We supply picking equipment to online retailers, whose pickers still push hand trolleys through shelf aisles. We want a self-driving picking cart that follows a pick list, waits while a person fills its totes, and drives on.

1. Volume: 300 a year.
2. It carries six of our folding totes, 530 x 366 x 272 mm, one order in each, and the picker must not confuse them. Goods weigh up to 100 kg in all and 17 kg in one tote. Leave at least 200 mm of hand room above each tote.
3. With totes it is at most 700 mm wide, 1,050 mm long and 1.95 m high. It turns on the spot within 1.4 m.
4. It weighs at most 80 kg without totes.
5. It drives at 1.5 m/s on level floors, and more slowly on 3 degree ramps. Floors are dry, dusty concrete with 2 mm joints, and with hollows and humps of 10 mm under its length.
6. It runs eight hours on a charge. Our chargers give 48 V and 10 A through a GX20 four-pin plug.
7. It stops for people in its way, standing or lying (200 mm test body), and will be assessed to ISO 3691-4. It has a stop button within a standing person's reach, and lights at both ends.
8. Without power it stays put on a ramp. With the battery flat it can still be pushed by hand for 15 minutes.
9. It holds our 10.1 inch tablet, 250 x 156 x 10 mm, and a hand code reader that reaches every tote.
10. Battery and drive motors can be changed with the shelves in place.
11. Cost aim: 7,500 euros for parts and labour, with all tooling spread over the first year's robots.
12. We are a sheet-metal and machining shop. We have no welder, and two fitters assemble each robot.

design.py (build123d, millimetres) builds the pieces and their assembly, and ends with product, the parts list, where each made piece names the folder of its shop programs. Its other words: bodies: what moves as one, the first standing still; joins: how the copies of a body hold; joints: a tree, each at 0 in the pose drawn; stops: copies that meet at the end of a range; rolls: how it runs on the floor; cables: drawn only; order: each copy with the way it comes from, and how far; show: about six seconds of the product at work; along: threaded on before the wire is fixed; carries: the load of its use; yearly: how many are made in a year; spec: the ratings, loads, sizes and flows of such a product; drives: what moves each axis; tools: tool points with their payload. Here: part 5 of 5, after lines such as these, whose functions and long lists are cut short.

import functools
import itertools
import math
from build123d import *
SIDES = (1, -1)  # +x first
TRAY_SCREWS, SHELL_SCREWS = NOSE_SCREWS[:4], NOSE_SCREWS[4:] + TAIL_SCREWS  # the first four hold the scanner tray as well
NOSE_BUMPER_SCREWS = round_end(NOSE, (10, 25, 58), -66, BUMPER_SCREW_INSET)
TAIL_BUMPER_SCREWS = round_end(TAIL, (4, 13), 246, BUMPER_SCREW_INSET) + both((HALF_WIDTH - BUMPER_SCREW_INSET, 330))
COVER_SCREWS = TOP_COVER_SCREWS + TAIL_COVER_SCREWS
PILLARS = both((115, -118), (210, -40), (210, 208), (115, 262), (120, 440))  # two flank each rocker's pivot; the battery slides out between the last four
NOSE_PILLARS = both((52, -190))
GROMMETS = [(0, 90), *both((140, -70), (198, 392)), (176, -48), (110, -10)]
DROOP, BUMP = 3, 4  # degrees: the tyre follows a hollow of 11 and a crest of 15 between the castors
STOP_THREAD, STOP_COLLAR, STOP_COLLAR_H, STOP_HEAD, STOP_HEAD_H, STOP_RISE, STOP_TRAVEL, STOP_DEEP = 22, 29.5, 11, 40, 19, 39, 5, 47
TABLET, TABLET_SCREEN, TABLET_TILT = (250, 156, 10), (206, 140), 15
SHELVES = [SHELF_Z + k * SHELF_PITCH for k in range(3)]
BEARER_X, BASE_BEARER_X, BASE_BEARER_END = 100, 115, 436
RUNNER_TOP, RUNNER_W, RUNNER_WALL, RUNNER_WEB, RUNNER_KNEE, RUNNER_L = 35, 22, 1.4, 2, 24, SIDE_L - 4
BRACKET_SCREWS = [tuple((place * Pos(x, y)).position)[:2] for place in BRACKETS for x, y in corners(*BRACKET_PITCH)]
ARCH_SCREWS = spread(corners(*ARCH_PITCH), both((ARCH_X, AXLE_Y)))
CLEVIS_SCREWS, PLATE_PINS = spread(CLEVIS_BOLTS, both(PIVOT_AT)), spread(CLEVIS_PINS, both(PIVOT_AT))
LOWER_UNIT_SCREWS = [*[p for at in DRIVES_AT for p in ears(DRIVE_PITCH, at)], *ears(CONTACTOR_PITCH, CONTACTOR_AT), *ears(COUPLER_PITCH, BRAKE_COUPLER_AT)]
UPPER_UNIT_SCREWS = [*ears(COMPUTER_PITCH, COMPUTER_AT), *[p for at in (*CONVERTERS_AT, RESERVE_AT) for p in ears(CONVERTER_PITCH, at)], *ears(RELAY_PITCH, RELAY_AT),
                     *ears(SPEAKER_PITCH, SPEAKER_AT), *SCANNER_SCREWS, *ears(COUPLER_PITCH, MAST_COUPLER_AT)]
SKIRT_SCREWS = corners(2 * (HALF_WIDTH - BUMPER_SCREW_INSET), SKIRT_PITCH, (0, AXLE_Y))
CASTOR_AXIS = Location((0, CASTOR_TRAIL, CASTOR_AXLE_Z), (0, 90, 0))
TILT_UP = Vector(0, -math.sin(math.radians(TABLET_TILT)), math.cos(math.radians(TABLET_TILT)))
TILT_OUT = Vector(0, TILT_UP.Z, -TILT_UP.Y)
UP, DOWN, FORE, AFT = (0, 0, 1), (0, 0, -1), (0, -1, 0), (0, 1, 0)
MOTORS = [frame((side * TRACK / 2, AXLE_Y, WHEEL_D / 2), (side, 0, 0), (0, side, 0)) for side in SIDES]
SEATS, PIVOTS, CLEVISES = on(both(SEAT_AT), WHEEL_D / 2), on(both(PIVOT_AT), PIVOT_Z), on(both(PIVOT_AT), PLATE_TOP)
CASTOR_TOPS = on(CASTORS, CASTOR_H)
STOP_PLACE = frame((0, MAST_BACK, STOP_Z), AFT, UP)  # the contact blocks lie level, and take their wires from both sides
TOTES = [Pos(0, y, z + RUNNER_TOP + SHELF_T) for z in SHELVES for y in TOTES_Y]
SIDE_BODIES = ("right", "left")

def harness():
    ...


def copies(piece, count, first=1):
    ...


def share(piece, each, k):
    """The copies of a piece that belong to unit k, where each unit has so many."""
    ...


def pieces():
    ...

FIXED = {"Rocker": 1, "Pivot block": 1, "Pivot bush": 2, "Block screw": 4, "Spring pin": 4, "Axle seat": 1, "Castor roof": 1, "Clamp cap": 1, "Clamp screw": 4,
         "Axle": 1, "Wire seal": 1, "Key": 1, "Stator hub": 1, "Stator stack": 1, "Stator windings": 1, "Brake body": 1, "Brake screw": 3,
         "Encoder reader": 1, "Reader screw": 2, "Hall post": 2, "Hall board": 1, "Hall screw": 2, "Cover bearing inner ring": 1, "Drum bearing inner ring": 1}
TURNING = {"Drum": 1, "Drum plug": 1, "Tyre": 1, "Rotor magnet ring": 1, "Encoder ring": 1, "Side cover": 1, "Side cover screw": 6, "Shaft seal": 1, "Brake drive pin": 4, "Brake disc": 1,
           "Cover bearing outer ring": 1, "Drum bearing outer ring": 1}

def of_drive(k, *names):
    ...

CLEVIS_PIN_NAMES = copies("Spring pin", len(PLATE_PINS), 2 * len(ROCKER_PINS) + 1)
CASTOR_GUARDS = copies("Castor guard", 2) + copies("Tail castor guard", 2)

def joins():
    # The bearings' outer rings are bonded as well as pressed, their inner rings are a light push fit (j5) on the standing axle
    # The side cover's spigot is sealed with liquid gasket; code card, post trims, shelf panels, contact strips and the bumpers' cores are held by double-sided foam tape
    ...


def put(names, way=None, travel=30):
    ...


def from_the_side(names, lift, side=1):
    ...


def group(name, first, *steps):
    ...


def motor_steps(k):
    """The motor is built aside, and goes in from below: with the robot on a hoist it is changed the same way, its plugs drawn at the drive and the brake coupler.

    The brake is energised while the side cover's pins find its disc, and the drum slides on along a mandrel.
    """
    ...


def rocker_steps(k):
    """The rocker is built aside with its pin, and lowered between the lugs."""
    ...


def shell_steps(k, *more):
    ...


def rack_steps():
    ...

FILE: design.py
def order():
    outward, inward, screen = (-1, 0, 0), (1, 0, 0), tuple(TILT_OUT)
    lower, upper, pillars = len(LOWER_UNIT_SCREWS), len(UPPER_UNIT_SCREWS), len(PILLARS + NOSE_PILLARS)
    skin_screws = copies("Top cover screw", len(COVER_SCREWS)) + copies("Tray screw", len(TRAY_SCREWS)) + copies("Shell screw", len(SHELL_SCREWS))
    return [
        put("Bottom plate-1"), put(copies("Lower pillar", pillars) + copies("Stop post", 4), UP), put(copies("Pillar screw", pillars + 4), DOWN),
        *[put([f"Buffer stud-{k}", f"Buffer-{k}"], UP) for k in range(1, 5)],
        put("Battery tray-1", UP), put("Battery dock-1", UP), put(copies("Dock screw", 2), UP),
        *[step for k in (1, 2) for step in (group(f"strap {k}", f"Battery strap-{k}", put(f"Battery pad-{k}", DOWN)), put(f"@strap {k}", UP, 170))], put(copies("Strap screw", 4), UP),
        put(copies("Pivot clevis", 2), UP), put(CLEVIS_PIN_NAMES, UP), put(copies("Clevis screw", len(CLEVIS_SCREWS)), UP),
        put(CASTOR_GUARDS, UP), put(copies("Castor bracket", 2), UP, 200), put(copies("Bracket screw", len(BRACKET_SCREWS)), UP),
        put(copies("Wheel guard", 2), UP, 170), put(copies("Guard screw", len(ARCH_SCREWS)), UP), *rocker_steps(0), *rocker_steps(1), put(copies("Castor roof", 2), DOWN, 100),
        *[put([f"Castor {part}-{k}" for part in ("plate", "fork", "wheel")], DOWN, 130) for k in range(1, 5)], put(copies("Castor nut", 4), UP, 40),
        put([*copies("Servo drive", 2), "Contactor-1", "Brake coupler-1", *copies("Standoff", 4)], UP), put(copies("Unit screw", lower), UP), put("Power board-1", UP), put(copies("Board screw", 4), UP),
        group("camera", "Camera bracket-1", put("Depth camera-1", FORE), put(copies("Camera screw", 2), AFT)), put("@camera", UP), put(copies("Camera foot screw", 2), UP),
        *[group(f"{end.lower()} bumper", f"{end} bumper-1", put(f"{end} contact strip-1", DOWN), put(f"{end} bumper core-1", DOWN)) for end in ("Nose", "Tail")],
        put("@nose bumper", UP, 90), put("@tail bumper", UP, 90),
        put(copies("Skirt", 2), UP, 90), put(copies("Bumper screw", len(NOSE_BUMPER_SCREWS + TAIL_BUMPER_SCREWS)) + copies("Skirt screw", len(SKIRT_SCREWS)), UP),
        group("middle plate", "Middle plate-1", put(copies("Grommet", len(GROMMETS)), UP), put("Service panel-1", DOWN), put(copies("Panel screw", 2), DOWN),
              put(["Charge socket-1", "Socket insert-1", "Socket pins-1"], inward, 40), put(["Socket nut-1", "Push button-1"], outward, 40), put("Button nut-1", inward, 40)),
        put("@middle plate", UP, 70), put([*copies("Upper pillar", len(PILLARS)), *copies("Pillar screw", 2, pillars + 5)], UP),
        put(["Computer-1", "Converter 24 V-1", "Converter 12 V-1", "Safety relay-1", "Brake reserve pack-1", "Mast coupler-1", "Speaker-1", "Laser scanner-1", *copies("Antenna", 2),
             *copies("Standoff", 4, 5)], UP, 50),
        put(copies("Unit screw", upper, lower + 1), UP), put("Control board-1", UP), put(copies("Board screw", 4, 5), UP),
        *motor_steps(0), *motor_steps(1),
        group("tray", "Scanner tray-1", put("Tray grommet-1", FORE)), group("window", "Camera bezel-1", put("Camera window-1", AFT)),
        *shell_steps(0, put("@window", AFT)), put("@tray", UP, 60), put("Load deck-1", UP), put(copies("Deck screw", len(PILLARS)), UP),
        *rack_steps(),
        group("mast", "Mast-1", put("Mast foot-1", DOWN), put(copies("Mast screw", 4), DOWN),
              put("Brake release button-1", (1, 0, 0), 40), {"put": ["Release button nut-1"], "path": [[-35, 0, 0], [0, 0, 130]]},
              put("Push button-2", (1, 0, 0), 40), {"put": ["Button nut-2"], "path": [[-35, 0, 0], [0, 0, 80]]}, put(["Stop button body-1", "Stop button head-1"], AFT),
              {"put": ["Stop button nut-1"], "path": [[0, -14, 0], [0, 0, 50]]}, put("Stop button contacts-1", UP, 50), put("Mast cap-1", UP), put([*copies("Mast screw", 4, 5), "Cap grommet-1"], UP),
              put("Holster-1", AFT), put(copies("Holster screw", 2), AFT, 70), put(["Cord clip band-1", "Cord clip liner-1"], (-1, 0, 0)), put("Clip screw-1", (-1, 0, 0))),
        put("@mast", UP, 1300), put(copies("Mast foot screw", 4), UP), put("Mast tie-1", UP, 40), put(copies("Tie screw", 2), UP),
        # Battery, tail shell and covers go on last, and so come off the finished robot; the shells' screws are driven through panel, covers and deck
        put("Battery-1", AFT, 380), {"put": ["Battery keeper-1"], "path": [[0, 0, 32], [0, 80, 0]]}, {"put": copies("Keeper screw", 2), "path": [[0, 0, 36], [0, 80, 0]]}, *shell_steps(1),
        put("Top cover-1", FORE, 720), put("Tail cover-1", AFT, 140),
        *[from_the_side(skin_screws[k::2], 180, side) for k, side in enumerate(SIDES)],
        put("Tablet stand-1", UP), put(copies("Stand screw", 2), UP), put("Tablet holder-1", screen), put(copies("Holder screw", 4), screen),
        put(["Tablet-1", "Tablet screen-1"], tuple(TILT_UP), TABLET[1] + 10), put("Hand code reader-1", UP, 70),
        *[from_the_side([f"Tote {part}-{k + 1}" for part in ("floor", "walls", "rim")], 30) for k in range(len(TOTES))],
    ]


CASTOR_NAMES = ["right nose", "left nose", "right tail", "left tail"]
WHEEL_SPEED = 1020  # degrees a second: 1.5 m/s

product = {
    "name": "Warehouse picking cart robot",
    "yearly": 300,
    "pieces": pieces(),
    "bodies": {
        "frame": ["Bottom plate-1"],
        **{f"{name} rocker": [*of_drive(k, *FIXED), f"Castor plate-{k + 3}", f"Castor nut-{k + 3}"] for k, name in enumerate(SIDE_BODIES)},
        **{f"{name} wheel": of_drive(k, *TURNING) for k, name in enumerate(SIDE_BODIES)},
        **{f"{name} castor {part}": [f"Castor {part}-{k}"] for k, name in enumerate(CASTOR_NAMES, 1) for part in ("fork", "wheel")},
        "stop head": ["Stop button head-1"],
    },
    "joins": joins(),

    "joints": [
        # A level floor holds the rockers at 0; they turn where it has a hollow or a crest.
        *[{"name": f"{name} suspension", "type": "hinge", "on": "frame", "moves": f"{name} rocker", "at": list(place.position), "axis": [1, 0, 0], "range": [-BUMP, DROOP]}
          for name, place in zip(SIDE_BODIES, PIVOTS)],
        *[{"name": f"{name} wheel", "type": "hinge", "on": f"{name} rocker", "moves": f"{name} wheel", "at": list(place.position), "axis": [1, 0, 0]} for name, place in zip(SIDE_BODIES, MOTORS)],
        *[{"name": f"{name} swivel", "type": "hinge", "on": body, "moves": f"{name} castor fork", "at": list(place.position), "axis": list(UP)}
          for name, body, place in zip(CASTOR_NAMES, ("frame", "frame", "right rocker", "left rocker"), CASTOR_TOPS)],
        *[{"name": f"{name} castor", "type": "hinge", "on": f"{name} castor fork", "moves": f"{name} castor wheel", "at": list((place * CASTOR_AXIS).position), "axis": [1, 0, 0]}
          for name, place in zip(CASTOR_NAMES, CASTOR_TOPS)],
        {"name": "stop button", "type": "slide", "on": "frame", "moves": "stop head", "at": list(STOP_PLACE.position), "axis": list(FORE), "range": [0, STOP_TRAVEL]},
    ],
    "stops": [{"joint": f"{name} suspension", "at": end, "between": pair} for k, name in enumerate(SIDE_BODIES, 1)
              for end, pair in ((DROOP, [f"Rocker-{k}", f"Buffer-{k}"]), (-BUMP, [f"Rocker-{k}", f"Buffer-{k + 2}"]))],
    "rolls": {"along": list(FORE), "wheels": [*[[f"{name} wheel", f"Tyre-{k}"] for k, name in enumerate(SIDE_BODIES, 1)], *[[f"{name} castor", f"Castor wheel-{k}"] for k, name in enumerate(CASTOR_NAMES, 1)]]},
    # With 100 kg on the shelves each wheel needs 5.2 N m to speed up at 0.5 m/s2, and 9 N m to do so on a ramp of 3 degrees.
    # Each tyre bears 155 N with empty totes and 270 N with full ones; that start on the ramp takes a friction of 0.31.
    "drives": [{"joint": f"{name} wheel", "by": [f"Stator stack-{k}", f"Rotor magnet ring-{k}"], "rated": 8, "peak": 15, "speed": WHEEL_SPEED, "brake": True} for k, name in enumerate(SIDE_BODIES, 1)],
    "tools": [{"on": "Tote runner-3", "at": [BEARER_X, 0, SHELVES[1] + RUNNER_TOP], "payload_kg": 100}],
    "carries": [{"on": share("Tote runner", 2, shelf), "newtons": 330} for shelf in range(len(SHELVES))],
    # Rails
    #   48 V, 25 Ah: battery with its own fuse, dock, two 4 mm2 leads to the power board, 30 A fuse. The side button wakes the pack; asleep or drawn out, its contacts are dead.
    #   Charging, 10 A: side socket, a 1.5 mm2 pair, the dock's 20 A contacts, a 15 A fuse in the pack's charge port, which is dead without a charger.
    #   48 V switched, 20 A peak: power board, contactor, power board, a 15 A fuse and a 1.5 mm2 pair to each servo drive. Precharge: 2 A fuse, a contact of the safety relay, PTC.
    #   24 V, 5 A: converter at +x, for the safety relay, laser scanner, contactor's coil and reserve pack, and, behind a 3 A fuse, the brakes, the drives' logic and the control board with its lamps.
    #   12 V, 10 A: converter at -x, for the computer, which feeds the depth camera, loudspeaker and tablet. Both converters lie behind a 10 A fuse.
    #   5 V and 3.3 V, 0.2 A: on the control board. 5 V for the Hall board and the encoder: from each servo drive.
    # Loads and inputs
    #   Each motor, 8 A peak: its servo drive, three 1 mm2 wires through the axle. Hall board and encoder reader: the same drive's feedback plug.
    #   Each brake, 24 V 0.8 A: brake coupler, a MOSFET and a 31 V clamp on the control board, fed through the safety relay. Four lamp boards: one MOSFET on the control board.
    #   Safety relay, inputs: the stop button's two channels and the reset button, through the mast coupler; the scanner's two safe outputs; both bumpers' contact strips;
    #     each wheel's encoder and Hall signals, which it compares, from the "speed" plug of that wheel's drive.
    #   Every stop: the relay's two undelayed outputs fall at once, on the "quick stop" cable to both drives, which ramp down at 0.8 m/s2; the computer learns of it on the "status" cable.
    #     At standstill, or as soon as a wheel lags behind that ramp, the relay opens both torque-off inputs and the brakes' supply.
    #   Stop button and contact strips open contactor and precharge as well, and latch until the reset button on the mast is pressed. A scanner stop ends by itself, 2 s after the field is free.
    #   The relay picks the scanner's field by the wheels' speeds, on the "fields" cable: 0.3 m ahead of the rack up to 0.3 m/s, 1.4 m up to 0.8 m/s, 2.8 m above, and a short wide one for turning.
    #     With 0.12 s to react, the stops take 0.1, 0.5 and 1.6 m. Ramps are taken at 0.8 m/s: down 3 degrees at a friction of 0.3 the stop takes 1.3 m at most.
    #     Backward, where only the tail strip guards, the relay allows 0.1 m/s: the stop takes 18 of the bumper's 30 mm.
    #   The socket's pilot pair and the release button's NC contact lead to the relay too: with a charger in, or the brakes released by hand, the drives stay off.
    #   Release button, through the mast coupler: only while it is held, it lays the reserve pack across both brakes, for pushing with the stop pressed, the battery flat or out, or the controller dead.
    #   Drives and battery: CAN from the control board. Control board: serial line from the computer. Scanner's data: Ethernet to the computer.
    #   Tablet: USB through the mast coupler. Hand reader: the tablet's USB. Antennas: coaxial leads to the computer.
    "cables": harness(),
    "order": order(),
    "show": [
        {"light": True, "seconds": 0.5},
        {"move": {"roll": 700}, "seconds": 2.4},
        {"move": {f"{name} swivel": 180 for name in CASTOR_NAMES}, "seconds": 0.8},
        {"move": {"roll": 400}, "seconds": 1.6},
        {"move": {"stop button": STOP_TRAVEL}, "seconds": 0.4},
    ],
    "spec": {"grams": 67000, "volts": 48, "watts": 130, "run_hours": 8},
}
